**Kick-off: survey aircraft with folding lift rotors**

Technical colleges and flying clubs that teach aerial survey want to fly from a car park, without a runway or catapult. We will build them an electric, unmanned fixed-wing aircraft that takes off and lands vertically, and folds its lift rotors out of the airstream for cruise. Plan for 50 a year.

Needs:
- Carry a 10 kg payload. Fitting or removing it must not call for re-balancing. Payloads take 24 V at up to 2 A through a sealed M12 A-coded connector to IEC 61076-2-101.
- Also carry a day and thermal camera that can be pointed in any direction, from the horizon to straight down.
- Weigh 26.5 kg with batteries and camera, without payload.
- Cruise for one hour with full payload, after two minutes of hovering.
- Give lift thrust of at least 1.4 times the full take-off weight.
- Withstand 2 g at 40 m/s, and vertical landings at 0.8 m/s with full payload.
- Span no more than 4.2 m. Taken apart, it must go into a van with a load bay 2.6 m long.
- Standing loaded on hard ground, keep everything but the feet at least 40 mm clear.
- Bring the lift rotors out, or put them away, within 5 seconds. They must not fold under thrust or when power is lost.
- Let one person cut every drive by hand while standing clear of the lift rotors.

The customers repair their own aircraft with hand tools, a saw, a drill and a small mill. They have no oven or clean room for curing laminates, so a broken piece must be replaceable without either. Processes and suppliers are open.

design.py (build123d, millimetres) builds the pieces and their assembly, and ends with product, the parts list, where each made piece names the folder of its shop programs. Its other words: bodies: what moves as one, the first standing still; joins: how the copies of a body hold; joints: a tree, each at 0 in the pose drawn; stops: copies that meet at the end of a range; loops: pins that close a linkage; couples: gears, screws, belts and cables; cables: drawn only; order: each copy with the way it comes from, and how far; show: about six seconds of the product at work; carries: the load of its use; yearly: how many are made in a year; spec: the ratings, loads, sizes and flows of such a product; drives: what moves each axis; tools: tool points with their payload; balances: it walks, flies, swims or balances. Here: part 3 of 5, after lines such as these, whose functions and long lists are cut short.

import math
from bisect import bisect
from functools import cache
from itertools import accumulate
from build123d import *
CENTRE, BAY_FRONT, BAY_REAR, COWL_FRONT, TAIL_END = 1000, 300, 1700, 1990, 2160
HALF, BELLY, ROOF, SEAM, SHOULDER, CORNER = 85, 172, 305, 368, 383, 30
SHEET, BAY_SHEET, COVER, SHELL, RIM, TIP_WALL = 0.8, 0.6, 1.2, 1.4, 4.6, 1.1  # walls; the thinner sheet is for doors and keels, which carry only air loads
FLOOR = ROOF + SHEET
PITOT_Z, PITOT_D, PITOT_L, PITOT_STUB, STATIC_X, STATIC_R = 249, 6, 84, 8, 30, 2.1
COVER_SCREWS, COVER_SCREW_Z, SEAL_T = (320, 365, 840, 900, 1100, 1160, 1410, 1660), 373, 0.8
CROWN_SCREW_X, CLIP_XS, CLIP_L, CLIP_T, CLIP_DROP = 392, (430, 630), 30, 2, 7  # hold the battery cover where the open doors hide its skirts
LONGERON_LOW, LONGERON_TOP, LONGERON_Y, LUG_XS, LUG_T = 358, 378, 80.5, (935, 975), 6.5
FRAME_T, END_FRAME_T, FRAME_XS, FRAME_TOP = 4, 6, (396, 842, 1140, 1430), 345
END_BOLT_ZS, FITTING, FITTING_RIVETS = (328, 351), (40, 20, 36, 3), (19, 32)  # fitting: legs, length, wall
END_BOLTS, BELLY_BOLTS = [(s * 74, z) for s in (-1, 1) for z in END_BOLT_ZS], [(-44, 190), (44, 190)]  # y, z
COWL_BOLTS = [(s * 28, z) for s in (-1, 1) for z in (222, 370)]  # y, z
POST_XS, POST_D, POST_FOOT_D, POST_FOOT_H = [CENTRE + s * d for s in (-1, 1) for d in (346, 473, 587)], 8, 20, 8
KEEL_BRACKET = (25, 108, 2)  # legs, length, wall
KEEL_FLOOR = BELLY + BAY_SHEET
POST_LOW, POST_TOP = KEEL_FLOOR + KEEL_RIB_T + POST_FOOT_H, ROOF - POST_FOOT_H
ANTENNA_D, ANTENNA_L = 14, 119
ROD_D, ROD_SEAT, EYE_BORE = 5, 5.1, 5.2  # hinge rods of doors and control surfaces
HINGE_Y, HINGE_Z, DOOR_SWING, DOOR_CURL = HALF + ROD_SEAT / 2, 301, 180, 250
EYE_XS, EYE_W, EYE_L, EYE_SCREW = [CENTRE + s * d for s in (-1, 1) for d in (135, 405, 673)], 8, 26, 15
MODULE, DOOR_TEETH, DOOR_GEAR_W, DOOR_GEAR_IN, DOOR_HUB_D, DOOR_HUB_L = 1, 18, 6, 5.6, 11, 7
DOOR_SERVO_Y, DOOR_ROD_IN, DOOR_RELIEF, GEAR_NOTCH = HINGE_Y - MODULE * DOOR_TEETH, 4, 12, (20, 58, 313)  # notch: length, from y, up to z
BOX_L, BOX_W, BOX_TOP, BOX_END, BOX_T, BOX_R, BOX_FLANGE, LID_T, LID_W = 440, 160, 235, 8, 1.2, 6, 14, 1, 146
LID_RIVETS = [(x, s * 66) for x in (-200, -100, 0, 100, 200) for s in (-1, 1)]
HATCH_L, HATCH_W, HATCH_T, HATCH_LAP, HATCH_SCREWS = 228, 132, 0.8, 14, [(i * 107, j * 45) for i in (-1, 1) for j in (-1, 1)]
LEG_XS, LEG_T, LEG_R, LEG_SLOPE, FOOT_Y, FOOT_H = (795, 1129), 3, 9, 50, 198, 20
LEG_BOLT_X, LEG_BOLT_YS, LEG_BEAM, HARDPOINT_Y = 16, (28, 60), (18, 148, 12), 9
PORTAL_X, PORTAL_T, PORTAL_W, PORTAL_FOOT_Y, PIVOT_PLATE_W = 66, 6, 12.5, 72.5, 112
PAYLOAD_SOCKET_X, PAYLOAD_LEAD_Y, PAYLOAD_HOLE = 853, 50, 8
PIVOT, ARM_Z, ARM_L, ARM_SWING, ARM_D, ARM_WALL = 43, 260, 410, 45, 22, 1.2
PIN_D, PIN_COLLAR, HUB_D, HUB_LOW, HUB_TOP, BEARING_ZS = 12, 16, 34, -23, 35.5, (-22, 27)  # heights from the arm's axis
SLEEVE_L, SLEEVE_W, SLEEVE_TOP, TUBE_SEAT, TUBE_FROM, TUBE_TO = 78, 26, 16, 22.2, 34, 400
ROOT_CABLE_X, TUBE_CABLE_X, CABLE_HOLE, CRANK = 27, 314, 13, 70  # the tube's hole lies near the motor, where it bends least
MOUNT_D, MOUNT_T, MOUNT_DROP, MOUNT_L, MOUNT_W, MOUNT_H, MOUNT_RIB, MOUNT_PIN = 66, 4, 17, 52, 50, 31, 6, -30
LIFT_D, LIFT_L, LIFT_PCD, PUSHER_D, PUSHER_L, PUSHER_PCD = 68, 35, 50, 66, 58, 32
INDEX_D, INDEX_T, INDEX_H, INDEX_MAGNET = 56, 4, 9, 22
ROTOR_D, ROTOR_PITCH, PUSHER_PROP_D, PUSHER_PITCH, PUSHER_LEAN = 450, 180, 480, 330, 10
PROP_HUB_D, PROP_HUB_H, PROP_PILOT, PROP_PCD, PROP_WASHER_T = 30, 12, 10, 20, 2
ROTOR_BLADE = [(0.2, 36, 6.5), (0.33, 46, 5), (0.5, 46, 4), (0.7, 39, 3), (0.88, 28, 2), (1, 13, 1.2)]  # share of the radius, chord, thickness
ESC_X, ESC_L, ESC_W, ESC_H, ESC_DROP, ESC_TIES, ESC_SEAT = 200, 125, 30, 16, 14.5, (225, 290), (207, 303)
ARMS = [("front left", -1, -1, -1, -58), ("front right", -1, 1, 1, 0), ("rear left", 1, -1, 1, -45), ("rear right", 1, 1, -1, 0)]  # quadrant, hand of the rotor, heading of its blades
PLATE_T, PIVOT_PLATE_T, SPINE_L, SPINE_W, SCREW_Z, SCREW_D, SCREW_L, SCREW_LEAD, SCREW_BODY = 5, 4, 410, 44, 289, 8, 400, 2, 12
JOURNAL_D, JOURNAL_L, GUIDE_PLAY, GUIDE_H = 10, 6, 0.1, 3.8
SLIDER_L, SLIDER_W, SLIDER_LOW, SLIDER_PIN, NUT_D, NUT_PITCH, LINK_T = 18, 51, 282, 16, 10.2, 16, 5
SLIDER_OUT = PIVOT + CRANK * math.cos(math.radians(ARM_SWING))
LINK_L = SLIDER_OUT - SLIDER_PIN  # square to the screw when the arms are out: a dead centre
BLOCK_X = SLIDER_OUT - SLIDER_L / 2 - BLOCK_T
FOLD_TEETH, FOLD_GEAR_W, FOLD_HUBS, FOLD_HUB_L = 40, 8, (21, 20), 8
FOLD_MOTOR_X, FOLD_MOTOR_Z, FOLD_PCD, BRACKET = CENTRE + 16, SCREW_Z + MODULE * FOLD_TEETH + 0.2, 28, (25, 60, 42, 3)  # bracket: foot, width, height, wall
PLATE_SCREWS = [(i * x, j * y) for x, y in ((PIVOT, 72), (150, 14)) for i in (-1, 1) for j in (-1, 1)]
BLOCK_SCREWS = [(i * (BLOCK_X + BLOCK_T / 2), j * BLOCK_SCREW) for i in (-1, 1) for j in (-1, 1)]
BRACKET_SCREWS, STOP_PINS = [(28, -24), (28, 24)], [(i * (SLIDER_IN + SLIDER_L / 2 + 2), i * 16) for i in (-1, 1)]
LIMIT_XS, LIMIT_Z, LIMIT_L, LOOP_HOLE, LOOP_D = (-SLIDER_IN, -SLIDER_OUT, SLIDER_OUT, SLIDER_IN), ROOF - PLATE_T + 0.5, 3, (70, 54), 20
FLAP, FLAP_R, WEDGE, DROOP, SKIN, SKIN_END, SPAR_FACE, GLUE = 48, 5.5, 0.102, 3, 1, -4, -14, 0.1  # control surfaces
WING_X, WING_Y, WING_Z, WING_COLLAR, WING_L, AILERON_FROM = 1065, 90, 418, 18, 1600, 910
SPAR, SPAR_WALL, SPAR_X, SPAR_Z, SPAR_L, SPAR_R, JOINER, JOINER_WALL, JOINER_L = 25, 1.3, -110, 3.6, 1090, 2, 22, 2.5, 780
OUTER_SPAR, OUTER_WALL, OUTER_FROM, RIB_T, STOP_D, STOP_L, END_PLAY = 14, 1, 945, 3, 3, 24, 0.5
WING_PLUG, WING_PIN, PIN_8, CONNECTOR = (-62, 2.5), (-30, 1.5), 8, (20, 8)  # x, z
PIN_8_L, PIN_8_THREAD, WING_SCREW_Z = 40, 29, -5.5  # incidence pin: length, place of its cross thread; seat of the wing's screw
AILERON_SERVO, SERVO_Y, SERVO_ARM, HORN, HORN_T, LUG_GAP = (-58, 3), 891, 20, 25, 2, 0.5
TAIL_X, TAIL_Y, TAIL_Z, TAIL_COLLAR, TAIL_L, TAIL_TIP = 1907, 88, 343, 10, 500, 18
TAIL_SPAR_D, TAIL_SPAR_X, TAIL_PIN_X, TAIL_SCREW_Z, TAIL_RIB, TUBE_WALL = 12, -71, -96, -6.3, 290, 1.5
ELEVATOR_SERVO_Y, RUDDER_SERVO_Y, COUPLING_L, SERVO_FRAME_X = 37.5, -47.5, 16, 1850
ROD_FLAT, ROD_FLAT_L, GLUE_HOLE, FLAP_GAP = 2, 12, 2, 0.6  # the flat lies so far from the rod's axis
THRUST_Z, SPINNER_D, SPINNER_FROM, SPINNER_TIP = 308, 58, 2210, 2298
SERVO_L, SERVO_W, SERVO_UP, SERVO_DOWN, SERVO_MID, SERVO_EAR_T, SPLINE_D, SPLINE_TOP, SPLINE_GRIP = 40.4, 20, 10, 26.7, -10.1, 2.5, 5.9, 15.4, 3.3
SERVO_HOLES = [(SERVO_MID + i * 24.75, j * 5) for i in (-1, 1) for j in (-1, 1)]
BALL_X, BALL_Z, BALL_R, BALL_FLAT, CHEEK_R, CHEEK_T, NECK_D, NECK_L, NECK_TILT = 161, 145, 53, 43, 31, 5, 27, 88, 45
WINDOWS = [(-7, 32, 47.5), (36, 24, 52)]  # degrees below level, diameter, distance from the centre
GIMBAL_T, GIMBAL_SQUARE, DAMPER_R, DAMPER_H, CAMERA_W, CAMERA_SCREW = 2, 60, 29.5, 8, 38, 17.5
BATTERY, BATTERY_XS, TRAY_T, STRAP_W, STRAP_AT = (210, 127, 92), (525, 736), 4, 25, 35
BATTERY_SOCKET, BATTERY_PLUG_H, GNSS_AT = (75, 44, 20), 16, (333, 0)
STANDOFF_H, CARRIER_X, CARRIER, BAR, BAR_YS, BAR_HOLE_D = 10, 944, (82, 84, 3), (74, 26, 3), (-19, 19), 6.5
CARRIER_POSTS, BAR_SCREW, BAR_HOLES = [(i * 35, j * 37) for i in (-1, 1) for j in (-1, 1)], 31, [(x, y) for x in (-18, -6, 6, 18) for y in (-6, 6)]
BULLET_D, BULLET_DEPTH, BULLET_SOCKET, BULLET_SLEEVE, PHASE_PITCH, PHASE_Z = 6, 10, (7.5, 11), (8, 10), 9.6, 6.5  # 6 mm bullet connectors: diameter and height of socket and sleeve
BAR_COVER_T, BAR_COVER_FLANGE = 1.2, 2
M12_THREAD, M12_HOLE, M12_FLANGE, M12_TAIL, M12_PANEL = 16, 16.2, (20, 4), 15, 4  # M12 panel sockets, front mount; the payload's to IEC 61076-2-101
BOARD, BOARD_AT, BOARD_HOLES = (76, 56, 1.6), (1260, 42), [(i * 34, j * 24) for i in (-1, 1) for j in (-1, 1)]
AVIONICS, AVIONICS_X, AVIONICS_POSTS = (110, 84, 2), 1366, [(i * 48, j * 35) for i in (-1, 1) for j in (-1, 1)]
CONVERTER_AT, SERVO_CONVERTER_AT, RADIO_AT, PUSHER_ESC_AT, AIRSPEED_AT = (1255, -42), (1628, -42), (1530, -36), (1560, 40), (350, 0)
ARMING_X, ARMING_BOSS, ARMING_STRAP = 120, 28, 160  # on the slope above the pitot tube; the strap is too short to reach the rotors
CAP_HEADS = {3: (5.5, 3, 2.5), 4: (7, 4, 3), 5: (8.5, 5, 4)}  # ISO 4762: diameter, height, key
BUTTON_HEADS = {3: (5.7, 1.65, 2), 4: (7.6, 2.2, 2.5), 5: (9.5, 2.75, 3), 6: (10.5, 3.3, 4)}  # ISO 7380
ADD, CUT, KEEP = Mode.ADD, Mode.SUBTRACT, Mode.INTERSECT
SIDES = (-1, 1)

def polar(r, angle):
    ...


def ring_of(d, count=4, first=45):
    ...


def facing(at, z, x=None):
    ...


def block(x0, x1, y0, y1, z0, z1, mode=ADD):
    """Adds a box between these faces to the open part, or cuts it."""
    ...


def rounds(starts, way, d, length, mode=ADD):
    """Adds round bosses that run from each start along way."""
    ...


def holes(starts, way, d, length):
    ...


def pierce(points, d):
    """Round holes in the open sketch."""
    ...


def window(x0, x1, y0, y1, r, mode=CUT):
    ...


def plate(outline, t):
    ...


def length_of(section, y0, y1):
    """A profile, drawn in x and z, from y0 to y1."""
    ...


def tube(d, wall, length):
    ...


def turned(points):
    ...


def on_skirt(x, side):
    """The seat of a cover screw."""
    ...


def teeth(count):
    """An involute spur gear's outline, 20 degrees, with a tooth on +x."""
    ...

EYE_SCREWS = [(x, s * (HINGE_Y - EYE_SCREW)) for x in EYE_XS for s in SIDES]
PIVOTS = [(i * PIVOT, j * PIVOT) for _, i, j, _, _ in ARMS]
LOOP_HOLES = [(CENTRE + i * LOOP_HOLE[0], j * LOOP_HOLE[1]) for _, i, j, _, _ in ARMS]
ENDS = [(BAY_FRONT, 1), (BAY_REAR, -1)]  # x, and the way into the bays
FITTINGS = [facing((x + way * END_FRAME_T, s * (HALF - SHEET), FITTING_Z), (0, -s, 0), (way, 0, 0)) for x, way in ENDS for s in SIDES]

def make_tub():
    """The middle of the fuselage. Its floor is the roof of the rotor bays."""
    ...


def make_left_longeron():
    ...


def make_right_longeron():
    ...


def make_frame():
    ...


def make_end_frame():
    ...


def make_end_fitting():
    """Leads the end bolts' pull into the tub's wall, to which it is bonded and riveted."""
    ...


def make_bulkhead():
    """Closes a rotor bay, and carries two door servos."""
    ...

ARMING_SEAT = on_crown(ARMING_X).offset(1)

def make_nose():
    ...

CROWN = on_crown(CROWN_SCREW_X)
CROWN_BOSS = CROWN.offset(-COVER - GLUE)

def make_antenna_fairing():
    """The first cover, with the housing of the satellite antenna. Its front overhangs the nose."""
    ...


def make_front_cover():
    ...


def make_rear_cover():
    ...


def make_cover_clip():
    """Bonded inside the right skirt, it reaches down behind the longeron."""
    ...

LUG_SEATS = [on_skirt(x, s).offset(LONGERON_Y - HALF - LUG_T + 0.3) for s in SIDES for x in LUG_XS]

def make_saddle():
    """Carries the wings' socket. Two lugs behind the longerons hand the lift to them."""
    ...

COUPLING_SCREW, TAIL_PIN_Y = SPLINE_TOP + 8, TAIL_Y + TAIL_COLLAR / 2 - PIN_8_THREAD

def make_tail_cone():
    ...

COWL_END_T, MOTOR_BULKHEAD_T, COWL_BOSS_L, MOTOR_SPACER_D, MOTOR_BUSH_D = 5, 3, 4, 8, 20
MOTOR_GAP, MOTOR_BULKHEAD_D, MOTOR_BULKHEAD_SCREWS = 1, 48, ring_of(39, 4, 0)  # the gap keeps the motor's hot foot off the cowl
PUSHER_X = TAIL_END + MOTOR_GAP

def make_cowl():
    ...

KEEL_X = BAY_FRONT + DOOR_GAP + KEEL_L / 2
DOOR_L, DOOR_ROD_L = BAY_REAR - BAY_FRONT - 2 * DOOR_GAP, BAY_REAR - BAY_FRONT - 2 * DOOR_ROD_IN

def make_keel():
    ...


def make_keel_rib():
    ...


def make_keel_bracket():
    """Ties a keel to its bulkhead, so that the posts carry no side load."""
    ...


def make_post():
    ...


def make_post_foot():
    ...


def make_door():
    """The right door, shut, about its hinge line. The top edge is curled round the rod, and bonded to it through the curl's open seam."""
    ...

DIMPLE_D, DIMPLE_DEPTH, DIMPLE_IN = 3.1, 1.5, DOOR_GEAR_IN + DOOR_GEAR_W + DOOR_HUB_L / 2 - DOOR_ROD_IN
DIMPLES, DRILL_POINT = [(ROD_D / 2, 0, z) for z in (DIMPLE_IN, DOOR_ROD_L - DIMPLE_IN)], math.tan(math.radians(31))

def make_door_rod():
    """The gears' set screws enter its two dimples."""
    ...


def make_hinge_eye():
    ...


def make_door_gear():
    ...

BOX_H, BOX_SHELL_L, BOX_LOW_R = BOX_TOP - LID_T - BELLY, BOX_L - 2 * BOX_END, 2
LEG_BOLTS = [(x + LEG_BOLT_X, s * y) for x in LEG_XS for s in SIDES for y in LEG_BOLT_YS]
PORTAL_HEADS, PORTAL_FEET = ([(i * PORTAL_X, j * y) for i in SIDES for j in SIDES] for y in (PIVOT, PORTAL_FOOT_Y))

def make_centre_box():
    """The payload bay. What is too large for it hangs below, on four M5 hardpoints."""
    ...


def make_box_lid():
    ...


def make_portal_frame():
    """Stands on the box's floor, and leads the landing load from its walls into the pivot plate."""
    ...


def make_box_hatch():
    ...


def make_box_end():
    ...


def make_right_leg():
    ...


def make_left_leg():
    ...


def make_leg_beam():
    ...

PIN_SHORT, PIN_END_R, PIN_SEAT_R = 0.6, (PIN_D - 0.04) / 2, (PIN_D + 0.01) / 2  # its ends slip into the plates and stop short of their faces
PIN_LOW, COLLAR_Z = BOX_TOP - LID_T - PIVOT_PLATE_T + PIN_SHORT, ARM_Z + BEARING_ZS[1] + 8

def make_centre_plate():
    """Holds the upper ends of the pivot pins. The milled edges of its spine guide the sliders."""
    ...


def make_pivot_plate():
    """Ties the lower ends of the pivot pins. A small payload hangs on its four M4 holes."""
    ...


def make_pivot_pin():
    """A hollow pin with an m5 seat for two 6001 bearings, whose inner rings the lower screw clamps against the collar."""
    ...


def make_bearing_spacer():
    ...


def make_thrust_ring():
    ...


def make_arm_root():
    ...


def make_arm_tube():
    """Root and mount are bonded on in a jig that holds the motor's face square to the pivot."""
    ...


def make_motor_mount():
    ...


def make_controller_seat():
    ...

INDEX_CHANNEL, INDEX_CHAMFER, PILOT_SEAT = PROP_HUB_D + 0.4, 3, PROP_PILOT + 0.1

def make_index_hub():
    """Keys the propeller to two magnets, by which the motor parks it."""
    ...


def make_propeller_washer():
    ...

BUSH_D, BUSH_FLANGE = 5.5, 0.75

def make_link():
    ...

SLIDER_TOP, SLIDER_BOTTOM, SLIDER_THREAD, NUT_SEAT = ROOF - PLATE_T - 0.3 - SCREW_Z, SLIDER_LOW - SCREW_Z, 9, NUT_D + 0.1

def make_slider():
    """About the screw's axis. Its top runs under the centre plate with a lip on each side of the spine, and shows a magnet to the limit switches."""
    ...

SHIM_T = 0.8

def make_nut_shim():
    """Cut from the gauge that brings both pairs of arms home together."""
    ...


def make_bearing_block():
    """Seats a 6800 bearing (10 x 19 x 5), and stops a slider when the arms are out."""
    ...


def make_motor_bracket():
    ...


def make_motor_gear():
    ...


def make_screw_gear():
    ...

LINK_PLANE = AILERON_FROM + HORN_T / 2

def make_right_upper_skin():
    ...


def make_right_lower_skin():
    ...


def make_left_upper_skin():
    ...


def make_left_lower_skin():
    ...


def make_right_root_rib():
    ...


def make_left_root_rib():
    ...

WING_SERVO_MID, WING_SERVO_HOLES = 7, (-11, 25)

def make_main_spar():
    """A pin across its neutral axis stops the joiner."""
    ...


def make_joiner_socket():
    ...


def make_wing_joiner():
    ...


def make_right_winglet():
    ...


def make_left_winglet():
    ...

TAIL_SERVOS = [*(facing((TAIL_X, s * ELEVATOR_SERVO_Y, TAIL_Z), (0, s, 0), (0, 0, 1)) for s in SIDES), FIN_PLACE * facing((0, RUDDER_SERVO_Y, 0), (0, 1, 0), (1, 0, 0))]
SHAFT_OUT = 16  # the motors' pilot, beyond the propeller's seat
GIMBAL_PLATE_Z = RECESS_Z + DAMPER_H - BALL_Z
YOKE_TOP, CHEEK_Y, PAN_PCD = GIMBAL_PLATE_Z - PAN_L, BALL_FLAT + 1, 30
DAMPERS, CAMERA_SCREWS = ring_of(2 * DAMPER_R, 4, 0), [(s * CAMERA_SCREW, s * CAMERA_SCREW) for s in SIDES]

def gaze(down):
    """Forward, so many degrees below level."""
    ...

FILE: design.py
def make_bar_cover():
    """Shuts each bar and its sockets in a room of its own."""
    x, inner, outer, top = BAR[0] / 2 + 0.5, BAR_YS[1] - BAR[1] / 2 - 0.5, BAR_YS[1] + BAR[1] / 2 + 0.5, BAR[2] + BULLET_SOCKET[1]
    with BuildPart() as lid:
        with BuildSketch():
            RectangleRounded(*CARRIER[:2], 4)
            pierce(CARRIER_POSTS, 3.4)
        extrude(amount=BAR_COVER_FLANGE)
        with BuildSketch():
            for s in SIDES:
                window(-x - BAR_COVER_T, x + BAR_COVER_T, s * (inner - BAR_COVER_T), s * (outer + BAR_COVER_T), 3, ADD)
        extrude(amount=top + BAR_COVER_T)
        with BuildSketch():
            for s in SIDES:
                window(-x, x, s * inner, s * outer, 2, ADD)
        extrude(amount=top, mode=CUT)
        holes([(u, middle + v, top) for middle in BAR_YS for u, v in BAR_HOLES], (0, 0, 1), BULLET_SLEEVE[0] + 0.6, BAR_COVER_T)
    return lid.part


AUTOPILOT, AUTOPILOT_SCREWS, AUTOPILOT_SOCKETS = (84, 46, 24), [(-36, 0), (36, 0)], [(x, y) for y in (-15, 15) for x in (-26, 0, 26)]


def make_avionics_tray():
    with BuildSketch() as outline:
        RectangleRounded(*AVIONICS[:2], 6)
        RectangleRounded(52, 60, 8, mode=CUT)
        pierce(AVIONICS_POSTS + AUTOPILOT_SCREWS, 3.4)
    return plate(outline, AVIONICS[2])


def make_retraction_board():
    with BuildSketch() as outline:
        Rectangle(*BOARD[:2])
        pierce(BOARD_HOLES, 3.2)
    return plate(outline, BOARD[2])


# ---- Bought parts


def screw(d, length, head, key, top):
    with BuildPart() as piece:
        add(turned([(0, -length), (0.38 * d, -length), (d / 2, 0.12 * d - length), (d / 2, 0), *head, (0, top)]))
        with BuildSketch(Plane.XY.offset(top)):
            RegularPolygon(key / 2, 6, major_radius=False)
        extrude(amount=-0.55 * max(top, key), mode=CUT)
    return piece.part


@cache
def cap_screw(d, length):
    head, h, key = CAP_HEADS[d]
    return screw(d, length, [(head / 2, 0), (head / 2, 0.9 * h), (0.45 * head, h)], key, h)


@cache
def button_screw(d, length):
    head, h, key = BUTTON_HEADS[d]
    return screw(d, length, [(head / 2, 0), (head / 2, 0.15 * h), (0.455 * head, 0.4 * h), (0.22 * head, h)], key, h)


def set_screw(d, length):
    return screw(d, length, [], d / 2, 0)


def tapping_screw(d, length):
    return turned([(0, -length), (0.1 * d, -length), (d / 2, 0.8 * d - length), (d / 2, 0), (0.95 * d, 0), (0.95 * d, 0.48 * d), (0.62 * d, 0.83 * d), (0, 0.83 * d)])


def make_shoulder_screw():
    with BuildPart() as piece:
        add(turned([(0, -7), (1.5, -7), (1.5, 0), (2, 0), (2, 6), (3.5, 6), (3.5, 9), (0, 9)]))
        with BuildSketch(Plane.XY.offset(9)):
            RegularPolygon(1, 6, major_radius=False)
        extrude(amount=-1.5, mode=CUT)
    return piece.part


def make_vented_screw():
    with BuildPart() as piece:
        add(button_screw(5, 16))
        holes([(0, 0, -16)], (0, 0, 1), 2.2, 20)
    return piece.part


def insert(d, length):
    return turned([(d / 2, 0), (d / 2, -length), (d / 2 + 0.5, -length), (d / 2 + 0.5, 0)])


def grommet(d, length=2.5):
    """For a hole of this diameter, which it grips."""
    r = d / 2 + 0.05
    return turned([(r - 0.8, -length), (r - 0.3, -length), (r, 1 - length), (r, 0), (r + 1.4, 0), (r + 1.4, 1), (r - 0.8, 1)])


def dowel(d, length):
    return turned([(0, 0), (0.4 * d, 0), (d / 2, 0.1 * d), (d / 2, length - 0.1 * d), (0.4 * d, length), (0, length)])


@cache
def make_lock_nut():
    with BuildPart() as nut:
        with BuildSketch():
            RegularPolygon(2.75, 6, major_radius=False)
        extrude(amount=2.4)
        add(turned([(0, 2.4), (2.6, 2.4), (2.2, 4), (0, 4)]))
        holes([(0, 0, 0)], (0, 0, 1), 3, 4)
    return nut.part


def make_clinch_nut():
    return turned([(1.5, -0.9), (2.1, -0.9), (2.1, 0), (3.15, 0), (3.15, 1.5), (1.5, 1.5)])


def rivet(grip):
    return turned([(0, -grip - 1.8), (1.6, -grip - 1.3), (2.6, -grip), (1.5, -grip), (1.5, 0), (2.6, 0), (1.6, 1.3), (0, 1.8)])


def make_link_bush():
    return turned([(2.02, BUSH_FLANGE - 4), (BUSH_D / 2, BUSH_FLANGE - 4), (BUSH_D / 2, 0), (4.75, 0), (4.75, BUSH_FLANGE), (2.02, BUSH_FLANGE)])


def make_standoff():
    with BuildPart() as standoff:
        rounds([(0, 0, 0)], (0, 0, 1), 6.49, STANDOFF_H)
        chamfer(standoff.edges().filter_by(GeomType.CIRCLE), 0.44)
        with BuildSketch():
            RegularPolygon(2.75, 6, major_radius=False, rotation=30)
            pierce([(0, 0)], 3)
        extrude(amount=STANDOFF_H, mode=KEEP)
    return standoff.part


def make_damper():
    with BuildPart() as buffer:
        add(turned([(0, 0), (4, 0), (4, 1), (3.6, DAMPER_H / 2), (4, DAMPER_H - 1), (4, DAMPER_H), (0, DAMPER_H)]))
        holes([(0, 0, 0), (0, 0, DAMPER_H - 3.6)], (0, 0, 1), 3, 3.6)
    return buffer.part


def inner_ring(bore, d, width):
    return tube(d, (d - bore) / 2, width)


def outer_ring(inner, d, width):
    """With its balls and seals."""
    seal, r = inner / 2 + 0.1, d / 2
    return turned([(seal, 0.3), (0.88 * r, 0.3), (0.88 * r, 0), (r, 0), (r, width), (0.88 * r, width), (0.88 * r, width - 0.3), (seal, width - 0.3)])


def stator(d, length, pcd):
    """The fixed part of an outrunner: foot, bearing tube and wound core."""
    with BuildPart() as fixed:
        add(turned([(0, 0), (d / 2 - 1, 0), (d / 2, 1), (d / 2, 6), (12, 6), (12, 8), (d / 2 - 4.5, 8), (d / 2 - 4.5, length - 4), (15, length - 4), (15, length - 9), (5.1, length - 9), (5.1, 2), (0, 2)]))
        with Locations((0, 0, length / 2 + 3)):
            with PolarLocations(d / 2 - 8, 12):
                Box(10, 2, length - 10, mode=CUT)
        holes([(x, y, 0) for x, y in ring_of(pcd)], (0, 0, 1), 4, 6)
    return fixed.part


def bell(d, length, out):
    """The turning part: magnet ring, vented end and shaft."""
    r, neck = d / 2, length - 10 * (length > d * 0.8)
    with BuildPart() as turning:
        add(turned([(0, 2.5), (5, 2.5), (5, length - 8), (14, length - 8), (14, neck - 3), (r - 4, neck - 3), (r - 4, 7), (r, 7), (r, neck - 2), (r - 2, neck), (15, neck),
                    *([(15, length)] * (neck < length)), (PROP_PILOT / 2, length), (PROP_PILOT / 2, length + out), (0, length + out)]))
        holes([(x, y, neck - 3) for x, y in ring_of(d - 18, 6, 0)], (0, 0, 1), 7, 3)
        holes([(x, y, length) for x, y in ring_of(PROP_PCD)], (0, 0, -1), 3, 7.5)
        holes([(0, 0, length + out)], (0, 0, -1), 4, 10)
    return turning.part


def propeller(d, pitch, hand, chords):
    """Two blades along x, hub from z = 0. Turning about z with its hand, it blows toward +z."""
    sections = [(PROP_HUB_D / 2 - 6, 22, 10, 0), (INDEX_D / 2 + 2, 27, 9, 0), *((share * d / 2, chord, t, min(math.degrees(math.atan(pitch / (math.pi * share * d))), 20 + 50 * share) * min(1, 0.3 + 2 * share)) for share, chord, t in chords)]
    blade = Solid.make_loft([Pos(r, 0, PROP_HUB_H / 2) * Rot(-hand * twist, 0, 0) * Wire.make_ellipse(chord / 2, t / 2, Plane.YZ) for r, chord, t, twist in sections], ruled=True)
    with BuildPart() as prop:
        rounds([(0, 0, 0)], (0, 0, 1), PROP_HUB_D, PROP_HUB_H)
        add([blade, blade.rotate(Axis.Z, 180)])
        holes([(0, 0, 0)], (0, 0, 1), PILOT_SEAT, PROP_HUB_H)
        holes([(x, y, 0) for x, y in ring_of(PROP_PCD)], (0, 0, 1), 3.2, PROP_HUB_H)
    return prop.part


def unit(length, width, height, screws=(), sockets=()):
    """A cased unit on z = 0, with M3 holes below and sockets (x, y, length, width) on top."""
    with BuildPart() as case:
        with BuildSketch():
            RectangleRounded(length, width, min(3, width / 5))
        extrude(amount=height)
        if screws:
            holes([(x, 0, 0) for x in screws], (0, 0, 1), 3, 6)
        for x, y, a, b in sockets:
            block(x - a / 2, x + a / 2, y - b / 2, y + b / 2, height - 4, height, CUT)
    return case.part


def make_speed_controller():
    with BuildPart() as esc:
        add(unit(ESC_L, ESC_W, ESC_H, (-45, 45)))
        for y in (-10, -5, 0, 5, 10):
            block(-ESC_L / 2 + 6, ESC_L / 2 - 6, y - 1.2, y + 1.2, ESC_H - 3, ESC_H, CUT)  # fins
        holes([(ESC_L / 2, k * PHASE_PITCH, PHASE_Z) for k in (-1, 0, 1)], (-1, 0, 0), BULLET_D, BULLET_DEPTH)
    return esc.part


def make_bullet_socket():
    (d, height), spigot = BULLET_SOCKET, BAR_HOLE_D / 2 - 0.05
    return turned([(0, 0.2 - BAR[2]), (spigot, 0.2 - BAR[2]), (spigot, 0), (d / 2, 0), (d / 2, height), (BULLET_D / 2, height), (BULLET_D / 2, height - BULLET_DEPTH), (0, height - BULLET_DEPTH)])


def make_bullet_plug():
    """A sprung pin below z = 0, and its insulated solder cup above."""
    (d, height), r = BULLET_SLEEVE, BULLET_D / 2 + 0.02
    return turned([(0, 0.5 - BULLET_DEPTH), (r - 0.7, 0.5 - BULLET_DEPTH), (r, 1.5 - BULLET_DEPTH), (r, 0), (d / 2, 0), (d / 2, height), (0, height)])


def make_panel_socket():
    """From the panel's face. The payload's plug screws into the ring round its insert, the arming plug snaps into it."""
    (d, t), r = M12_FLANGE, M12_THREAD / 2
    return turned([(0, -M12_TAIL), (r, -M12_TAIL), (r, 0), (d / 2, 0), (d / 2, t - 0.4), (d / 2 - 0.4, t), (6, t), (6, t - 9), (4.2, t - 9), (4.2, t - 0.5), (0, t - 0.5)])


def make_panel_nut():
    with BuildSketch() as outline:
        RegularPolygon(9.5, 6, major_radius=False)
        pierce([(0, 0)], M12_THREAD)
    return plate(outline, 3)


def make_arming_plug():
    """From the socket's face."""
    with BuildPart() as bridge:
        add(turned([(0, 0), (4.3, 0), (4.3, -7), (6, -7), (6, 0), (9, 0), (9, 11), (7, 13), (0, 13)]))
        block(-6, 6, -0.75, 0.75, 12, 13 + ARMING_STRAP)  # the strap, pulled tight
        holes([(x, y, 0) for x, y in ring_of(19, 12)], (0, 0, 1), 2.4, 13)  # grip
    return bridge.part


def make_cable_tie():
    with BuildSketch() as inside:
        Circle(ARM_D / 2)
        window(-ESC_W / 2, ESC_W / 2, -ESC_DROP - ESC_H, -ESC_DROP, 0.01, ADD)
        tangent = polar(ARM_D / 2, 13)
        Polygon(tangent, (-tangent[0], tangent[1]), (-ESC_W / 2, -ESC_DROP), (ESC_W / 2, -ESC_DROP), align=None)
    with BuildSketch() as loop:
        add(inside.sketch)
        offset(amount=1)
        add(inside.sketch, mode=CUT)
    return length_of(loop, -2.4, 2.4)


def make_battery_strap():
    _, width, height = BATTERY
    with BuildSketch() as loop:
        window(-width / 2 - 1.2, width / 2 + 1.2, -TRAY_T - SHEET - 1.2, height + 1.2, 1.3, ADD)
        window(-width / 2, width / 2, -TRAY_T - SHEET, height, 0.1)
    return length_of(loop, -STRAP_W / 2, STRAP_W / 2)


def make_servo():
    with BuildPart() as case:
        block(SERVO_MID - SERVO_L / 2, SERVO_MID + SERVO_L / 2, -SERVO_W / 2, SERVO_W / 2, -SERVO_DOWN, SERVO_UP)
        fillet(case.edges().filter_by(Axis.Z), 1)
        with BuildSketch():
            window(SERVO_MID - 27.25, SERVO_MID + 27.25, -SERVO_W / 2, SERVO_W / 2, 1.6, ADD)
            pierce(SERVO_HOLES, 4.4)
        extrude(amount=SERVO_EAR_T)
        rounds([(0, 0, SERVO_UP)], (0, 0, 1), 13, 1.6)
        holes([(0, 0, SERVO_UP - 0.4)], (0, 0, 1), SPLINE_D + 0.4, 2)
    return case.part


def serration(z, length, mode):
    """The 25 grooves of a servo's spline, or the ribs that enter them."""
    with Locations((0, 0, z + length / 2)):
        with PolarLocations(SPLINE_D / 2, 25):
            Box(0.59, 0.3, length, mode=mode)


def make_servo_spline():
    with BuildPart() as spline:
        add(turned([(0, SERVO_UP - 0.4), (SPLINE_D / 2, SERVO_UP - 0.4), (SPLINE_D / 2, SPLINE_TOP), (1.5, SPLINE_TOP), (1.5, SPLINE_TOP - 4.8), (0, SPLINE_TOP - 4.8)]))
        serration(SPLINE_TOP - 3.4, 3.4, CUT)
    return spline.part


def make_servo_pinion():
    with BuildPart() as pinion:
        extrude(teeth(DOOR_TEETH), amount=DOOR_GEAR_W, dir=(0, 0, 1))
        holes([(0, 0, 0)], (0, 0, 1), SPLINE_D, SPLINE_GRIP)
        serration(0, SPLINE_GRIP, ADD)
        holes([(0, 0, 0)], (0, 0, 1), 3.2, DOOR_GEAR_W)
    return pinion.part


def make_servo_coupling():
    with BuildPart() as coupling:
        rounds([(0, 0, SPLINE_TOP - SPLINE_GRIP)], (0, 0, 1), 12, COUPLING_L)
        holes([(0, 0, SPLINE_TOP - SPLINE_GRIP)], (0, 0, 1), SPLINE_D, SPLINE_GRIP)
        serration(SPLINE_TOP - SPLINE_GRIP, SPLINE_GRIP, ADD)
        holes([(0, 0, SPLINE_TOP + 2)], (0, 0, 1), ROD_D + 0.05, COUPLING_L)
        block(ROD_FLAT + 0.03, ROD_D / 2 + 0.5, -2, 2, SPLINE_TOP + 2, SPLINE_TOP - SPLINE_GRIP + COUPLING_L)
        holes([(0, 0, COUPLING_SCREW)], (1, 0, 0), 3, 6)
    return coupling.part


def make_wing_servo():
    """From the underside of its ears."""
    with BuildPart() as case:
        block(WING_SERVO_MID - 15, WING_SERVO_MID + 15, -5, 5, -18, 13)
        block(WING_SERVO_HOLES[0] - 2.5, WING_SERVO_HOLES[1] + 2.5, -5, 5, 0, 2)
        holes([(x, 0, 0) for x in WING_SERVO_HOLES], (0, 0, 1), 2.4, 2)
        holes([(0, 0, 8)], (0, 0, 1), 5.1, 5)
    return case.part


def make_wing_servo_arm():
    z = LINK_PLANE - SERVO_Y
    with BuildPart() as arm:
        rounds([(0, 0, 8)], (0, 0, 1), 5, z - 8)
        with BuildSketch(Plane.XY.offset(z - 1)):
            Circle(4.2)
            with Locations((0, SERVO_ARM / 2)):
                SlotCenterToCenter(SERVO_ARM, 5.4, rotation=90)
            pierce([(0, SERVO_ARM)], 2.1)
        extrude(amount=2)
    return arm.part


PUSHROD_ENDS = (AILERON_SERVO[0], AILERON_SERVO[1] - SERVO_ARM), (2, -HORN)  # x, z
PUSHROD_L = math.dist(*PUSHROD_ENDS)


def make_pushrod():
    """M3, with a clevis at each end."""
    with BuildPart() as rod:
        rounds([(10, 0, 0)], (1, 0, 0), 3, PUSHROD_L - 20)
        for x, way in ((0, 1), (PUSHROD_L, -1)):
            block(x - 3 * way, x + 19 * way, -3, 3, -2.5, 2.5)
            block(x - 3 * way, x + 14 * way, -1.15, 1.15, -2.5, 2.5, CUT)
            holes([(x, -3, 0)], (0, 1, 0), 2, 6)
    return rod.part


def make_lead_screw():
    """Tr8x2: right-hand behind its plain middle, left-hand ahead of it. The bearings pass over the threads onto k5 journals."""
    half = [(SCREW_BODY / 2, BLOCK_X), (JOURNAL_D / 2, BLOCK_X), (JOURNAL_D / 2, BLOCK_X + JOURNAL_L), (SCREW_D / 2, BLOCK_X + JOURNAL_L), (SCREW_D / 2, SCREW_L / 2), (0, SCREW_L / 2)]
    body = SCREW_BODY / 2
    with BuildPart() as lead:
        add(turned([*((r, -z) for r, z in half[::-1]), *half]))
        block(body - 0.5, body, -body, body, 2, 14, CUT)  # the set screw's flat
    return lead.part


def make_lead_nut():
    with BuildPart() as nut:
        with BuildSketch():
            Circle(11)
            Rectangle(22, 10.5, mode=KEEP)
            pierce([(s * NUT_PITCH / 2, 0) for s in SIDES], 3.5)
        extrude(amount=3.5)
        rounds([(0, 0, 0)], (0, 0, -1), NUT_D, 11.5)
        holes([(0, 0, -11.5)], (0, 0, 1), SCREW_D + 0.04, 15)
    return nut.part


def make_gearmotor():
    """From its face: gearbox, motor and encoder."""
    with BuildPart() as motor:
        add(turned([(0, -95), (16, -95), (16, -83.5), (17.9, -83.5), (17.9, -26.5), (18, -26.5), (18, 0), (11, 0), (11, 2.5), (4.05, 2.5), (4.05, -7), (0, -7)]))
        holes([(x, y, 0) for x, y in ring_of(FOLD_PCD)], (0, 0, -1), 3, 7)
    return motor.part


def make_gearmotor_shaft():
    with BuildPart() as shaft:
        rounds([(0, 0, -7)], (0, 0, 1), 8, 27)
        block(3, 4, -4, 4, 5, 20, CUT)
    return shaft.part

def gimbal_motor(d, length, pcd, part):
    """Stator or rotor of a gimbal motor with a hollow shaft, from the stator's back."""
    r, split = d / 2, 0.55 * length
    with BuildPart() as half:
        if part == "stator":
            add(turned([(4.05, 0), (r, 0), (r, split), (4.05, split)]))
        else:
            add(turned([(3, 1), (4, 1), (4, split + 0.3), (r, split + 0.3), (r, length - 1), (r - 1, length), (3, length)]))
        holes([(x, y, 0 if part == "stator" else length - 4.5) for x, y in ring_of(pcd, 3, 0)], (0, 0, 1), 3, 4.5)
    return half.part


def make_camera():
    with BuildPart() as camera:
        block(-23, 23, -CAMERA_W / 2, CAMERA_W / 2, -22, 22)
        for down, d, at in WINDOWS:
            rounds([gaze(down) * 15], gaze(down), d - 5, at - 16)
        for s in SIDES:
            holes([(x, s * CAMERA_W / 2, z) for x, z in CAMERA_SCREWS], (0, -s, 0), 3, 6)
    return camera.part


def make_antenna():
    """A whip on an M5 stud, through which its lead leaves."""
    r = ANTENNA_D / 2
    with BuildPart() as antenna:
        add(turned([(0, -ANTENNA_L), (r, -ANTENNA_L), (r, 0), (2.5, 0), (2.5, 17), (1.1, 17), (1.1, 10), (0, 10)]))
        fillet(antenna.edges().group_by(Axis.Z)[0], r - 1)
    return antenna.part


def make_pitot_tube():
    """Its static holes lead to a gallery beside the bore."""
    r, end = PITOT_D / 2, PITOT_L + PITOT_STUB
    with BuildPart() as probe:
        add(turned([(0.8, 0), (r - 1, 0.5), (r, 4), (r, PITOT_L), (1.2, PITOT_L), (1.2, end), (0.8, end)]))
        holes([(0, STATIC_R, STATIC_X)], (0, 0, 1), 0.8, PITOT_L - STATIC_X)
        holes([(-r, STATIC_R, STATIC_X + 1)], (1, 0, 0), 0.8, PITOT_D)
    return probe.part


def socket(width, height, depth):
    """Its mouth is at z = 0. One corner is filled, as a key."""
    with BuildPart() as housing:
        block(-width / 2, width / 2, -height / 2, height / 2, -depth, 0)
        block(1.5 - width / 2, width / 2 - 1.5, 1.5 - height / 2, height / 2 - 1.5, -8, 0, CUT)
        block(width / 2 - 3, width / 2, height / 2 - 3, height / 2, -8, 0)
    return housing.part


def mating_plug(width, height, depth):
    with BuildPart() as housing:
        block(1.5 - width / 2, width / 2 - 1.5, 1.48 - height / 2, height / 2 - 1.48, -7.5, 0)
        block(width / 2 - 3.1, width / 2, height / 2 - 3.1, height / 2, -8, 0, CUT)
        block(-width / 2, width / 2, -height / 2, height / 2, 0, depth)
    return housing.part


def make_battery():
    x, width, height = BATTERY_SOCKET
    with BuildPart() as pack:
        add(unit(*BATTERY))
        block(x - width / 2, x + width / 2, -height / 2, height / 2, BATTERY[2] - 10, BATTERY[2], CUT)
        add(Pos(x, 0, BATTERY[2]) * socket(width, height, 10))
    return pack.part


# ---- Places


def copies(shape, places):
    return [place * shape for place in places]


def seats(points, z, way=1, at=(0, 0)):
    """Places on the level z that look up (1) or down (-1)."""
    return [facing((at[0] + x, at[1] + y, z), (0, 0, way)) for x, y in points]


def within(frames, *places):
    return [frame * place for frame in frames for place in places]


def across(x):
    """A plate that stands across the fuselage, from x aft."""
    return Plane.YZ.offset(x).location


def spanwise(y):
    return facing((0, y, 0), (0, 1, 0), (1, 0, 0))


def lengths(spans, run, length):
    """The two lengths of a control surface, at the ends of their run."""
    return within(spans, Pos(0, run[0], 0), Pos(0, run[1] - length, 0))


def ribs(ys, frames):
    return [frame * Pos(0, s * (y + RIB_T / 2) + RIB_T / 2, 0) * Plane.XZ.location for s, frame in frames for y in ys]


HERE, OVER, MIDDLE = [Pos()], Rot(180, 0, 0), (CENTRE, 0)
FORE_AND_AFT = [Pos(CENTRE, 0, 0) * Rot(0, 0, 180), Pos(CENTRE, 0, 0)]
COVER_SEATS = [on_skirt(x, s).location for s in SIDES for x in COVER_SCREWS]
POSTS = [(x, 0) for x in sorted(POST_XS)]
INNER_POSTS, OUTER_POSTS = POSTS[1:-1], [POSTS[0], POSTS[-1]]

DOORS = [Pos(CENTRE, s * HINGE_Y, HINGE_Z) * Rot(0, 0, 90 - 90 * s) for s in SIDES]
DOOR_SERVOS = [facing((x - way * (FRAME_T + SERVO_EAR_T), s * DOOR_SERVO_Y, HINGE_Z), (way, 0, 0), (0, 0, 1)) for x, way in ENDS for s in SIDES]
DOOR_GEARS = [facing((x + way * DOOR_GEAR_IN, s * HINGE_Y, HINGE_Z), (way, 0, 0), (0, s, 0)) for s in SIDES for x, way in ENDS]

HEADINGS = [math.degrees(math.atan2(j, i)) for _, i, j, _, _ in ARMS]
ARM_PLACES = [Pos(CENTRE + x, y, ARM_Z) * Rot(0, 0, heading) for (x, y), heading in zip(PIVOTS, HEADINGS)]
LIFT_MOTORS = within(ARM_PLACES, Pos(ARM_L, 0, -MOUNT_DROP) * OVER)
LIFT_ROTORS = [motor * Rot(0, 0, heading - arm[4]) for motor, heading, arm in zip(LIFT_MOTORS, HEADINGS, ARMS)]
LIFT_HUBS = within(LIFT_ROTORS, Pos(0, 0, LIFT_L))
ARM_BEARINGS = within(ARM_PLACES, *(Pos(0, 0, z) for z in BEARING_ZS))
LINK_Z = ARM_Z + SLEEVE_TOP + BUSH_FLANGE
LINKS = [Pos(CENTRE + i * SLIDER_OUT, j * SLIDER_PIN, LINK_Z) * Rot(0, 0, 90 * j) for _, i, j, _, _ in ARMS]
SLIDERS = within(FORE_AND_AFT, Pos(SLIDER_OUT, 0, SCREW_Z))
LEAD_NUTS = within(SLIDERS, across(SLIDER_L / 2 + SHIM_T))
BLOCKS = within(FORE_AND_AFT, Pos(BLOCK_X, 0, SCREW_Z))
LEAD_SCREW = facing((CENTRE, 0, SCREW_Z), (1, 0, 0), (0, 0, -1))
FOLD_MOTOR = facing((FOLD_MOTOR_X, 0, FOLD_MOTOR_Z), (-1, 0, 0), (0, 0, 1))
FOLD_SHAFT = FOLD_MOTOR * Rot(0, 0, 180 / FOLD_TEETH)
FOLD_GEARS = LEAD_SCREW * Pos(0, 0, -FOLD_GEAR_W / 2), FOLD_SHAFT * Pos(0, 0, FOLD_MOTOR_X - CENTRE + FOLD_GEAR_W / 2) * OVER

WINGS = [Pos(WING_X, s * WING_Y, WING_Z) for s in SIDES]
WING_SIDES = list(zip(SIDES, WINGS))
FLAP_SPANS = [wing * Rot(0, DROOP, 0) * Rot(90 - 90 * s, 0, 0) for s, wing in WING_SIDES]  # y outboard on both sides
WING_SPARS = [wing * Pos(SPAR_X, 0, SPAR_Z) * Rot(0, 0, 90 - 90 * s) for s, wing in WING_SIDES]
WING_PLUGS = [wing * facing((WING_PLUG[0], 0, WING_PLUG[1]), (0, s, 0), (1, 0, 0)) for s, wing in WING_SIDES]
WING_SERVOS = [wing * facing((AILERON_SERVO[0], s * SERVO_Y, AILERON_SERVO[1]), (0, s, 0), (1, 0, 0)) for s, wing in WING_SIDES]
PUSHROD_SLOPE = math.degrees(math.atan2(PUSHROD_ENDS[0][1] - PUSHROD_ENDS[1][1], PUSHROD_ENDS[1][0] - PUSHROD_ENDS[0][0]))
PUSHRODS = [wing * Pos(PUSHROD_ENDS[0][0], s * LINK_PLANE, PUSHROD_ENDS[0][1]) * Rot(0, PUSHROD_SLOPE, 0) for s, wing in WING_SIDES]
TAILS = [Pos(TAIL_X, s * TAIL_Y, TAIL_Z) for s in SIDES]
TAIL_SPANS = [tail * Rot(90 - 90 * s, 0, 0) for s, tail in zip(SIDES, TAILS)]
COUPLINGS = [servo * Rot(0, 0, turn) for servo, turn in zip(TAIL_SERVOS, (180, 180, 90))]
PIN_LOCKS = [*(wing * Pos(WING_PIN[0], s * WING_COLLAR / 2, 0) for s, wing in WING_SIDES), *(tail * Pos(TAIL_PIN_X, s * TAIL_COLLAR / 2, 0) for s, tail in zip(SIDES, TAILS))]
INCIDENCE_PINS = [lock * facing((0, -s * PIN_8_THREAD, z), (0, s, 0), (0, 0, 1)) for lock, s, z in zip(PIN_LOCKS, SIDES * 2, (WING_PIN[1], WING_PIN[1], 0, 0))]
PUSHER = facing((PUSHER_X, 0, THRUST_Z), (1, 0, 0), (0, 0, 1))
PUSHER_ROTOR = PUSHER * Rot(0, 0, PUSHER_LEAN)
COWL_END = PUSHER * Pos(0, 0, -MOTOR_GAP - COWL_END_T)
PUSHER_HUB = PUSHER_ROTOR * Pos(0, 0, PUSHER_L)

BALL = Pos(BALL_X, 0, BALL_Z)
PAN_MOTOR = BALL * Pos(0, 0, GIMBAL_PLATE_Z) * OVER
TILT_MOTOR = BALL * facing((0, CHEEK_Y, 0), (0, -1, 0), (1, 0, 0))
TILT_BEARING = BALL * facing((0, 5 - BALL_FLAT, 0), (0, -1, 0), (1, 0, 0))
BATTERIES = [Pos(x, 0, FLOOR + TRAY_T) for x in BATTERY_XS]
DECK, AVIONICS_Z = FLOOR + STANDOFF_H, FLOOR + DAMPER_H
ARMING, PAYLOAD_SOCKET = facing(ARMING_SEAT.origin, ARMING_SEAT.z_dir, (0, 1, 0)), Pos(PAYLOAD_SOCKET_X, 0, BELLY) * OVER
BAR_TOP = DECK + CARRIER[2] + BAR[2]
LIFT_CONTROLLERS, PUSHER_CONTROLLER = within(ARM_PLACES, Pos(ESC_X + ESC_L / 2, 0, -ESC_DROP) * OVER), Pos(*PUSHER_ESC_AT, FLOOR)
PHASE_PLUGS = within([*LIFT_CONTROLLERS, PUSHER_CONTROLLER], *(across(ESC_L / 2) * Pos(k * PHASE_PITCH, PHASE_Z, 0) for k in (-1, 0, 1)))

if __name__ == "__main__":
    servo, spline, small_insert, bell_washer = make_servo(), make_servo_spline(), insert(3, 4), make_propeller_washer()
    assembly = Compound(children=[
        *copies(make_tub(), HERE),  # Tub
        *copies(make_left_longeron(), HERE),  # Left longeron
        *copies(make_right_longeron(), HERE),  # Right longeron
        *copies(make_frame(), [across(x) for x in FRAME_XS]),  # Frame
        *copies(make_end_frame(), [across(BAY_FRONT), across(BAY_REAR - END_FRAME_T)]),  # End frame
        *copies(make_end_fitting(), FITTINGS),  # End fitting
        *copies(rivet(FITTING[3] + SHEET), within(FITTINGS, *(Pos(x, 0, FITTING[3]) for x in FITTING_RIVETS))),  # Fitting rivet
        *copies(make_bulkhead(), [across(BAY_FRONT - FRAME_T), across(BAY_REAR)]),  # Bulkhead
        *copies(make_nose(), HERE),  # Nose
        *copies(make_tail_cone(), HERE),  # Tail cone
        *copies(make_cowl(), HERE),  # Cowl
        *copies(make_antenna_fairing(), HERE),  # Antenna fairing
        *copies(make_front_cover(), HERE),  # Front cover
        *copies(make_cover_clip(), [Pos(x, 0, 0) * Rot(0, 0, 90 - 90 * s) for s in SIDES for x in CLIP_XS]),  # Cover clip
        *copies(small_insert, [CROWN_BOSS.location]),  # Crown insert
        *copies(button_screw(3, 6), [CROWN.offset(SEAL_T).location]),  # Crown screw
        *copies(make_saddle(), HERE),  # Saddle
        *copies(insert(4, 6), [seat.location * OVER for seat in LUG_SEATS]),  # Saddle insert
        *copies(button_screw(4, 10), [on_skirt(x, s).location for s in SIDES for x in LUG_XS]),  # Saddle screw with thread lock
        *copies(make_rear_cover(), HERE),  # Rear cover
        *copies(tube(6, 1.4, SEAL_T + 0.15), within([*COVER_SEATS, CROWN.location], Pos(0, 0, -0.15))),  # Sealing washer
        *copies(button_screw(3, 5), within(COVER_SEATS, Pos(0, 0, SEAL_T))),  # Cover screw
        *copies(insert(4, 6), [facing((x - way * FRAME_T, y, z), (way, 0, 0)) for x, way in ENDS for y, z in END_BOLTS + BELLY_BOLTS]),  # End insert
        *copies(cap_screw(4, 20), [facing((x + way * (END_FRAME_T + FITTING[3]), y, z), (way, 0, 0)) for x, way in ENDS for y, z in END_BOLTS]),  # End bolt
        *copies(button_screw(4, 12), [facing((x + way * KEEL_BRACKET[2], y, z), (way, 0, 0)) for x, way in ENDS for y, z in BELLY_BOLTS]),  # Belly bolt
        *copies(small_insert, [facing((COWL_FRONT, y, z), (1, 0, 0)) for y, z in COWL_BOLTS]),  # Cowl insert
        *copies(cap_screw(3, 8), [facing((COWL_FRONT + COWL_BOSS_L, y, z), (1, 0, 0)) for y, z in COWL_BOLTS]),  # Cowl screw
        *copies(make_pitot_tube(), [across(0) * Pos(0, PITOT_Z, 0)]),  # Pitot tube

        *copies(make_keel(), [Pos(KEEL_X, 0, BELLY), Pos(2 * CENTRE - KEEL_X, 0, BELLY) * Rot(0, 0, 180)]),  # Keel
        *copies(make_keel_rib(), [Pos(x, y, KEEL_FLOOR) for x, y in POSTS]),  # Keel rib
        *copies(make_keel_bracket(), [Pos(x, 0, KEEL_FLOOR) * Rot(0, 0, 90 - 90 * way) for x, way in ENDS]),  # Keel bracket
        *copies(make_post(), seats(POSTS, POST_LOW)),  # Post
        *copies(make_post_foot(), seats(POSTS, POST_LOW - POST_FOOT_H) + seats(POSTS, ROOF, -1)),  # Post foot
        *copies(button_screw(5, 16), seats(INNER_POSTS, FLOOR) + seats(INNER_POSTS, BELLY, -1)),  # Post screw
        *copies(make_vented_screw(), seats(OUTER_POSTS, FLOOR)),  # Vented screw
        *copies(make_antenna(), seats(OUTER_POSTS, BELLY)),  # Antenna
        *copies(make_door(), within(DOORS, Rot(DOOR_SWING, 0, 0))),  # Door
        *copies(make_door_rod(), within(DOORS, across(-DOOR_ROD_L / 2))),  # Door rod
        *copies(make_hinge_eye(), [Pos(x - CENTRE, 0, 0) * door for x in EYE_XS for door in DOORS]),  # Hinge eye
        *copies(button_screw(3, 8), seats(EYE_SCREWS, FLOOR)),  # Eye screw
        *copies(make_door_gear(), DOOR_GEARS),  # Door gear
        *copies(set_screw(3, 4), within(DOOR_GEARS, across(ROD_D / 2 - DIMPLE_DEPTH + 1.14 * DRILL_POINT + 4) * Pos(0, DOOR_GEAR_W + DOOR_HUB_L / 2, 0))),  # Door set screw with thread lock
        *copies(servo, DOOR_SERVOS),  # Door servo
        *copies(spline, DOOR_SERVOS),  # Door servo spline
        *copies(button_screw(3, 12), within(DOOR_SERVOS, *seats(SERVO_HOLES, 0, -1))),  # Door servo screw
        *copies(make_lock_nut(), within(DOOR_SERVOS, *seats(SERVO_HOLES, SERVO_EAR_T + FRAME_T))),  # Door servo nut
        *copies(make_servo_pinion(), within(DOOR_SERVOS, Pos(0, 0, SPLINE_TOP - SPLINE_GRIP))),  # Servo pinion
        *copies(button_screw(3, 6), within(DOOR_SERVOS, Pos(0, 0, SPLINE_TOP - SPLINE_GRIP + DOOR_GEAR_W))),  # Pinion screw with thread lock

        *copies(make_centre_box(), [Pos(CENTRE, 0, BELLY)]),  # Centre box
        *copies(make_box_lid(), [Pos(CENTRE, 0, BOX_TOP - LID_T)]),  # Box lid
        *copies(rivet(LID_T + BOX_T), seats(LID_RIVETS, BOX_TOP, at=MIDDLE)),  # Lid rivet
        *copies(make_portal_frame(), [Pos(0, 0, BELLY + BOX_T) * across(CENTRE + s * PORTAL_X - PORTAL_T / 2) for s in SIDES]),  # Portal frame
        *copies(button_screw(3, 12), seats(PORTAL_HEADS, BOX_TOP, at=MIDDLE)),  # Portal head screw
        *copies(button_screw(3, 8), seats(PORTAL_FEET, BELLY, -1, MIDDLE)),  # Portal foot screw
        *copies(make_panel_socket(), [PAYLOAD_SOCKET]),  # Payload socket
        *copies(make_panel_nut(), [PAYLOAD_SOCKET * Pos(0, 0, -BOX_T - 3)]),  # Payload socket nut
        *copies(grommet(PAYLOAD_HOLE), [Pos(CENTRE, PAYLOAD_LEAD_Y, z) for z in (FLOOR, BOX_TOP)]),  # Payload grommet
        *copies(make_box_end(), within(FORE_AND_AFT, Pos(0, 0, BELLY) * across(BOX_SHELL_L / 2))),  # Box end
        *copies(make_box_hatch(), [Pos(CENTRE, 0, BELLY - HATCH_T)]),  # Box hatch
        *copies(make_clinch_nut(), seats(HATCH_SCREWS, BELLY + BOX_T, at=MIDDLE)),  # Hatch nut
        *copies(button_screw(3, 5), seats(HATCH_SCREWS, BELLY - HATCH_T, -1, MIDDLE)),  # Hatch screw with thread lock
        *copies(make_left_leg(), [Pos(x, 0, 0) for x in LEG_XS]),  # Left leg
        *copies(make_right_leg(), [Pos(x, 0, 0) for x in LEG_XS]),  # Right leg
        *copies(make_leg_beam(), [Pos(x + LEG_BOLT_X, 0, BELLY + BOX_T) for x in LEG_XS]),  # Leg beam
        *copies(button_screw(5, 12), seats(LEG_BOLTS, BELLY - LEG_T, -1)),  # Leg screw

        *copies(make_centre_plate(), [Pos(CENTRE, 0, ROOF - PLATE_T)]),  # Centre plate
        *copies(button_screw(4, 5), seats(PLATE_SCREWS, FLOOR, at=MIDDLE)),  # Plate screw with thread lock
        *copies(dowel(4, 12), seats(STOP_PINS, ROOF, -1, MIDDLE)),  # Stop pin
        *copies(tube(6, 0, LIMIT_L), seats([(x, 0) for x in LIMIT_XS], LIMIT_Z, at=MIDDLE)),  # Limit switch
        *copies(make_pivot_plate(), [Pos(CENTRE, 0, BOX_TOP - LID_T - PIVOT_PLATE_T)]),  # Pivot plate
        *copies(make_pivot_pin(), seats(PIVOTS, PIN_LOW, at=MIDDLE)),  # Pivot pin
        *copies(tube(18, 5.8, 1.6), seats(PIVOTS, FLOOR, at=MIDDLE) + seats(PIVOTS, PIN_LOW - PIN_SHORT, -1, MIDDLE)),  # Pivot washer
        *copies(button_screw(6, 12), seats(PIVOTS, FLOOR + 1.6, at=MIDDLE) + seats(PIVOTS, PIN_LOW - PIN_SHORT - 1.6, -1, MIDDLE)),  # Pivot screw with thread lock
        *copies(inner_ring(12, 17.1, 8), ARM_BEARINGS),  # Arm bearing inner
        *copies(outer_ring(17.1, 28, 8), ARM_BEARINGS),  # Arm bearing outer
        *copies(make_bearing_spacer(), within(ARM_PLACES, Pos(0, 0, BEARING_ZS[0] + 8))),  # Bearing spacer
        *copies(make_thrust_ring(), seats(PIVOTS, BOX_TOP, at=MIDDLE)),  # Thrust ring
        *copies(make_arm_root(), ARM_PLACES),  # Arm root
        *copies(grommet(CABLE_HOLE, 7), within(ARM_PLACES, Pos(ROOT_CABLE_X, 0, SLEEVE_TOP))),  # Arm grommet
        *copies(grommet(CABLE_HOLE), within(ARM_PLACES, Pos(TUBE_CABLE_X, 0, -ARM_D / 2) * OVER)),  # Tube grommet
        *copies(grommet(LOOP_D), seats(LOOP_HOLES, FLOOR)),  # Floor grommet
        *copies(make_arm_tube(), ARM_PLACES),  # Arm tube
        *copies(make_motor_mount(), within(ARM_PLACES, Pos(ARM_L, 0, -MOUNT_DROP))),  # Motor mount
        *copies(button_screw(3, 5), within(ARM_PLACES, Pos(ARM_L + MOUNT_PIN, 0, MOUNT_H - MOUNT_DROP))),  # Mount screw with thread lock
        *copies(make_controller_seat(), within(ARM_PLACES, Pos(ESC_SEAT[0], 0, 0) * Rot(0, 0, -90))),  # Controller seat
        *copies(make_speed_controller(), LIFT_CONTROLLERS),  # Lift controller
        *copies(make_bullet_plug(), PHASE_PLUGS),  # Phase plug
        *copies(make_cable_tie(), within(ARM_PLACES, *(Pos(x, 0, 0) * Rot(0, 0, -90) for x in ESC_TIES))),  # Cable tie
        *copies(stator(LIFT_D, LIFT_L, LIFT_PCD), LIFT_MOTORS),  # Lift stator
        *copies(cap_screw(4, 8), within(LIFT_MOTORS, *seats(ring_of(LIFT_PCD), -MOUNT_T, -1))),  # Lift motor screw with thread lock
        *copies(bell(LIFT_D, LIFT_L, SHAFT_OUT), LIFT_ROTORS),  # Lift bell
        *copies(make_index_hub(), LIFT_HUBS),  # Index hub
        *copies(dowel(4, 2), within(LIFT_HUBS, *(Pos(0, s * INDEX_MAGNET, 0.1) for s in SIDES))),  # Index magnet
        *copies(propeller(ROTOR_D, ROTOR_PITCH, -1, ROTOR_BLADE), within(LIFT_HUBS[::3], Pos(0, 0, INDEX_T))),  # Left-hand rotor
        *copies(propeller(ROTOR_D, ROTOR_PITCH, 1, ROTOR_BLADE), within(LIFT_HUBS[1:3], Pos(0, 0, INDEX_T))),  # Right-hand rotor
        *copies(bell_washer, [*within(LIFT_HUBS, Pos(0, 0, INDEX_T + PROP_HUB_H)), PUSHER_HUB * Pos(0, 0, PROP_HUB_H)]),  # Propeller washer
        *copies(cap_screw(3, 25), within(LIFT_HUBS, *seats(ring_of(PROP_PCD), INDEX_T + PROP_HUB_H + PROP_WASHER_T))),  # Rotor screw with thread lock
        *copies(make_link(), LINKS),  # Link
        *copies(make_link_bush(), within(LINKS, OVER, Pos(LINK_L, 0, 0) * OVER)),  # Link bush
        *copies(make_shoulder_screw(), within(ARM_PLACES, Pos(CRANK, 0, SLEEVE_TOP))),  # Crank screw with thread lock
        *copies(make_shoulder_screw(), within(LINKS, Pos(0, 0, SLIDER_LOW - LINK_Z) * OVER)),  # Slider screw with thread lock
        *copies(make_slider(), SLIDERS),  # Slider
        *copies(dowel(4, 2), within(SLIDERS, Pos(0, 0, SLIDER_TOP - 2.2))),  # Slider magnet
        *copies(make_nut_shim(), within(LEAD_NUTS, Pos(0, 0, -SHIM_T))),  # Nut shim
        *copies(make_lead_nut(), LEAD_NUTS),  # Lead nut
        *copies(cap_screw(3, 10), within(LEAD_NUTS, *(Pos(s * NUT_PITCH / 2, 0, 3.5) for s in SIDES))),  # Nut screw
        *copies(make_lead_screw(), [LEAD_SCREW]),  # Lead screw
        *copies(make_bearing_block(), BLOCKS),  # Bearing block
        *copies(button_screw(4, 12), seats(BLOCK_SCREWS, FLOOR, at=MIDDLE)),  # Block screw
        *copies(inner_ring(JOURNAL_D, 12.9, 5), within(BLOCKS, across(0))),  # Screw bearing inner
        *copies(outer_ring(12.9, 19, 5), within(BLOCKS, across(0))),  # Screw bearing outer
        *copies(make_screw_gear(), FOLD_GEARS[:1]),  # Screw gear
        *copies(set_screw(4, 4), within(FOLD_GEARS[:1], across(SCREW_BODY / 2 + 3.5) * Pos(0, FOLD_GEAR_W + FOLD_HUB_L / 2, 0))),  # Screw gear set screw with thread lock
        *copies(make_motor_gear(), FOLD_GEARS[1:]),  # Motor gear
        *copies(set_screw(3, 8), within(FOLD_GEARS[1:], across(FOLD_HUBS[0] / 2 + 0.5) * Pos(0, FOLD_GEAR_W + FOLD_HUB_L / 2, 0))),  # Motor gear set screw
        *copies(make_motor_bracket(), [Pos(FOLD_MOTOR_X - BRACKET[3], 0, FLOOR)]),  # Motor bracket
        *copies(cap_screw(4, 8), seats(BRACKET_SCREWS, FLOOR + BRACKET[3], at=MIDDLE)),  # Bracket screw with thread lock
        *copies(make_gearmotor(), [FOLD_MOTOR]),  # Gearmotor
        *copies(make_gearmotor_shaft(), [FOLD_SHAFT]),  # Gearmotor shaft
        *copies(cap_screw(3, 8), within([FOLD_MOTOR], *seats(ring_of(FOLD_PCD), BRACKET[3]))),  # Gearmotor screw

        *copies(make_joiner_socket(), [Pos(WING_X + SPAR_X, 0, WING_Z + SPAR_Z)]),  # Joiner socket
        *copies(make_wing_joiner(), [Pos(WING_X + SPAR_X, 0, WING_Z + SPAR_Z)]),  # Wing joiner
        *copies(make_left_upper_skin(), WINGS[:1]),  # Left upper skin
        *copies(make_left_lower_skin(), WINGS[:1]),  # Left lower skin
        *copies(make_right_upper_skin(), WINGS[1:]),  # Right upper skin
        *copies(make_right_lower_skin(), WINGS[1:]),  # Right lower skin
        *copies(make_left_root_rib(), WINGS[:1]),  # Left root rib
        *copies(make_right_root_rib(), WINGS[1:]),  # Right root rib
        *copies(make_left_winglet(), WINGS[:1]),  # Left winglet
        *copies(make_right_winglet(), WINGS[1:]),  # Right winglet
        *copies(make_main_spar(), WING_SPARS),  # Main spar
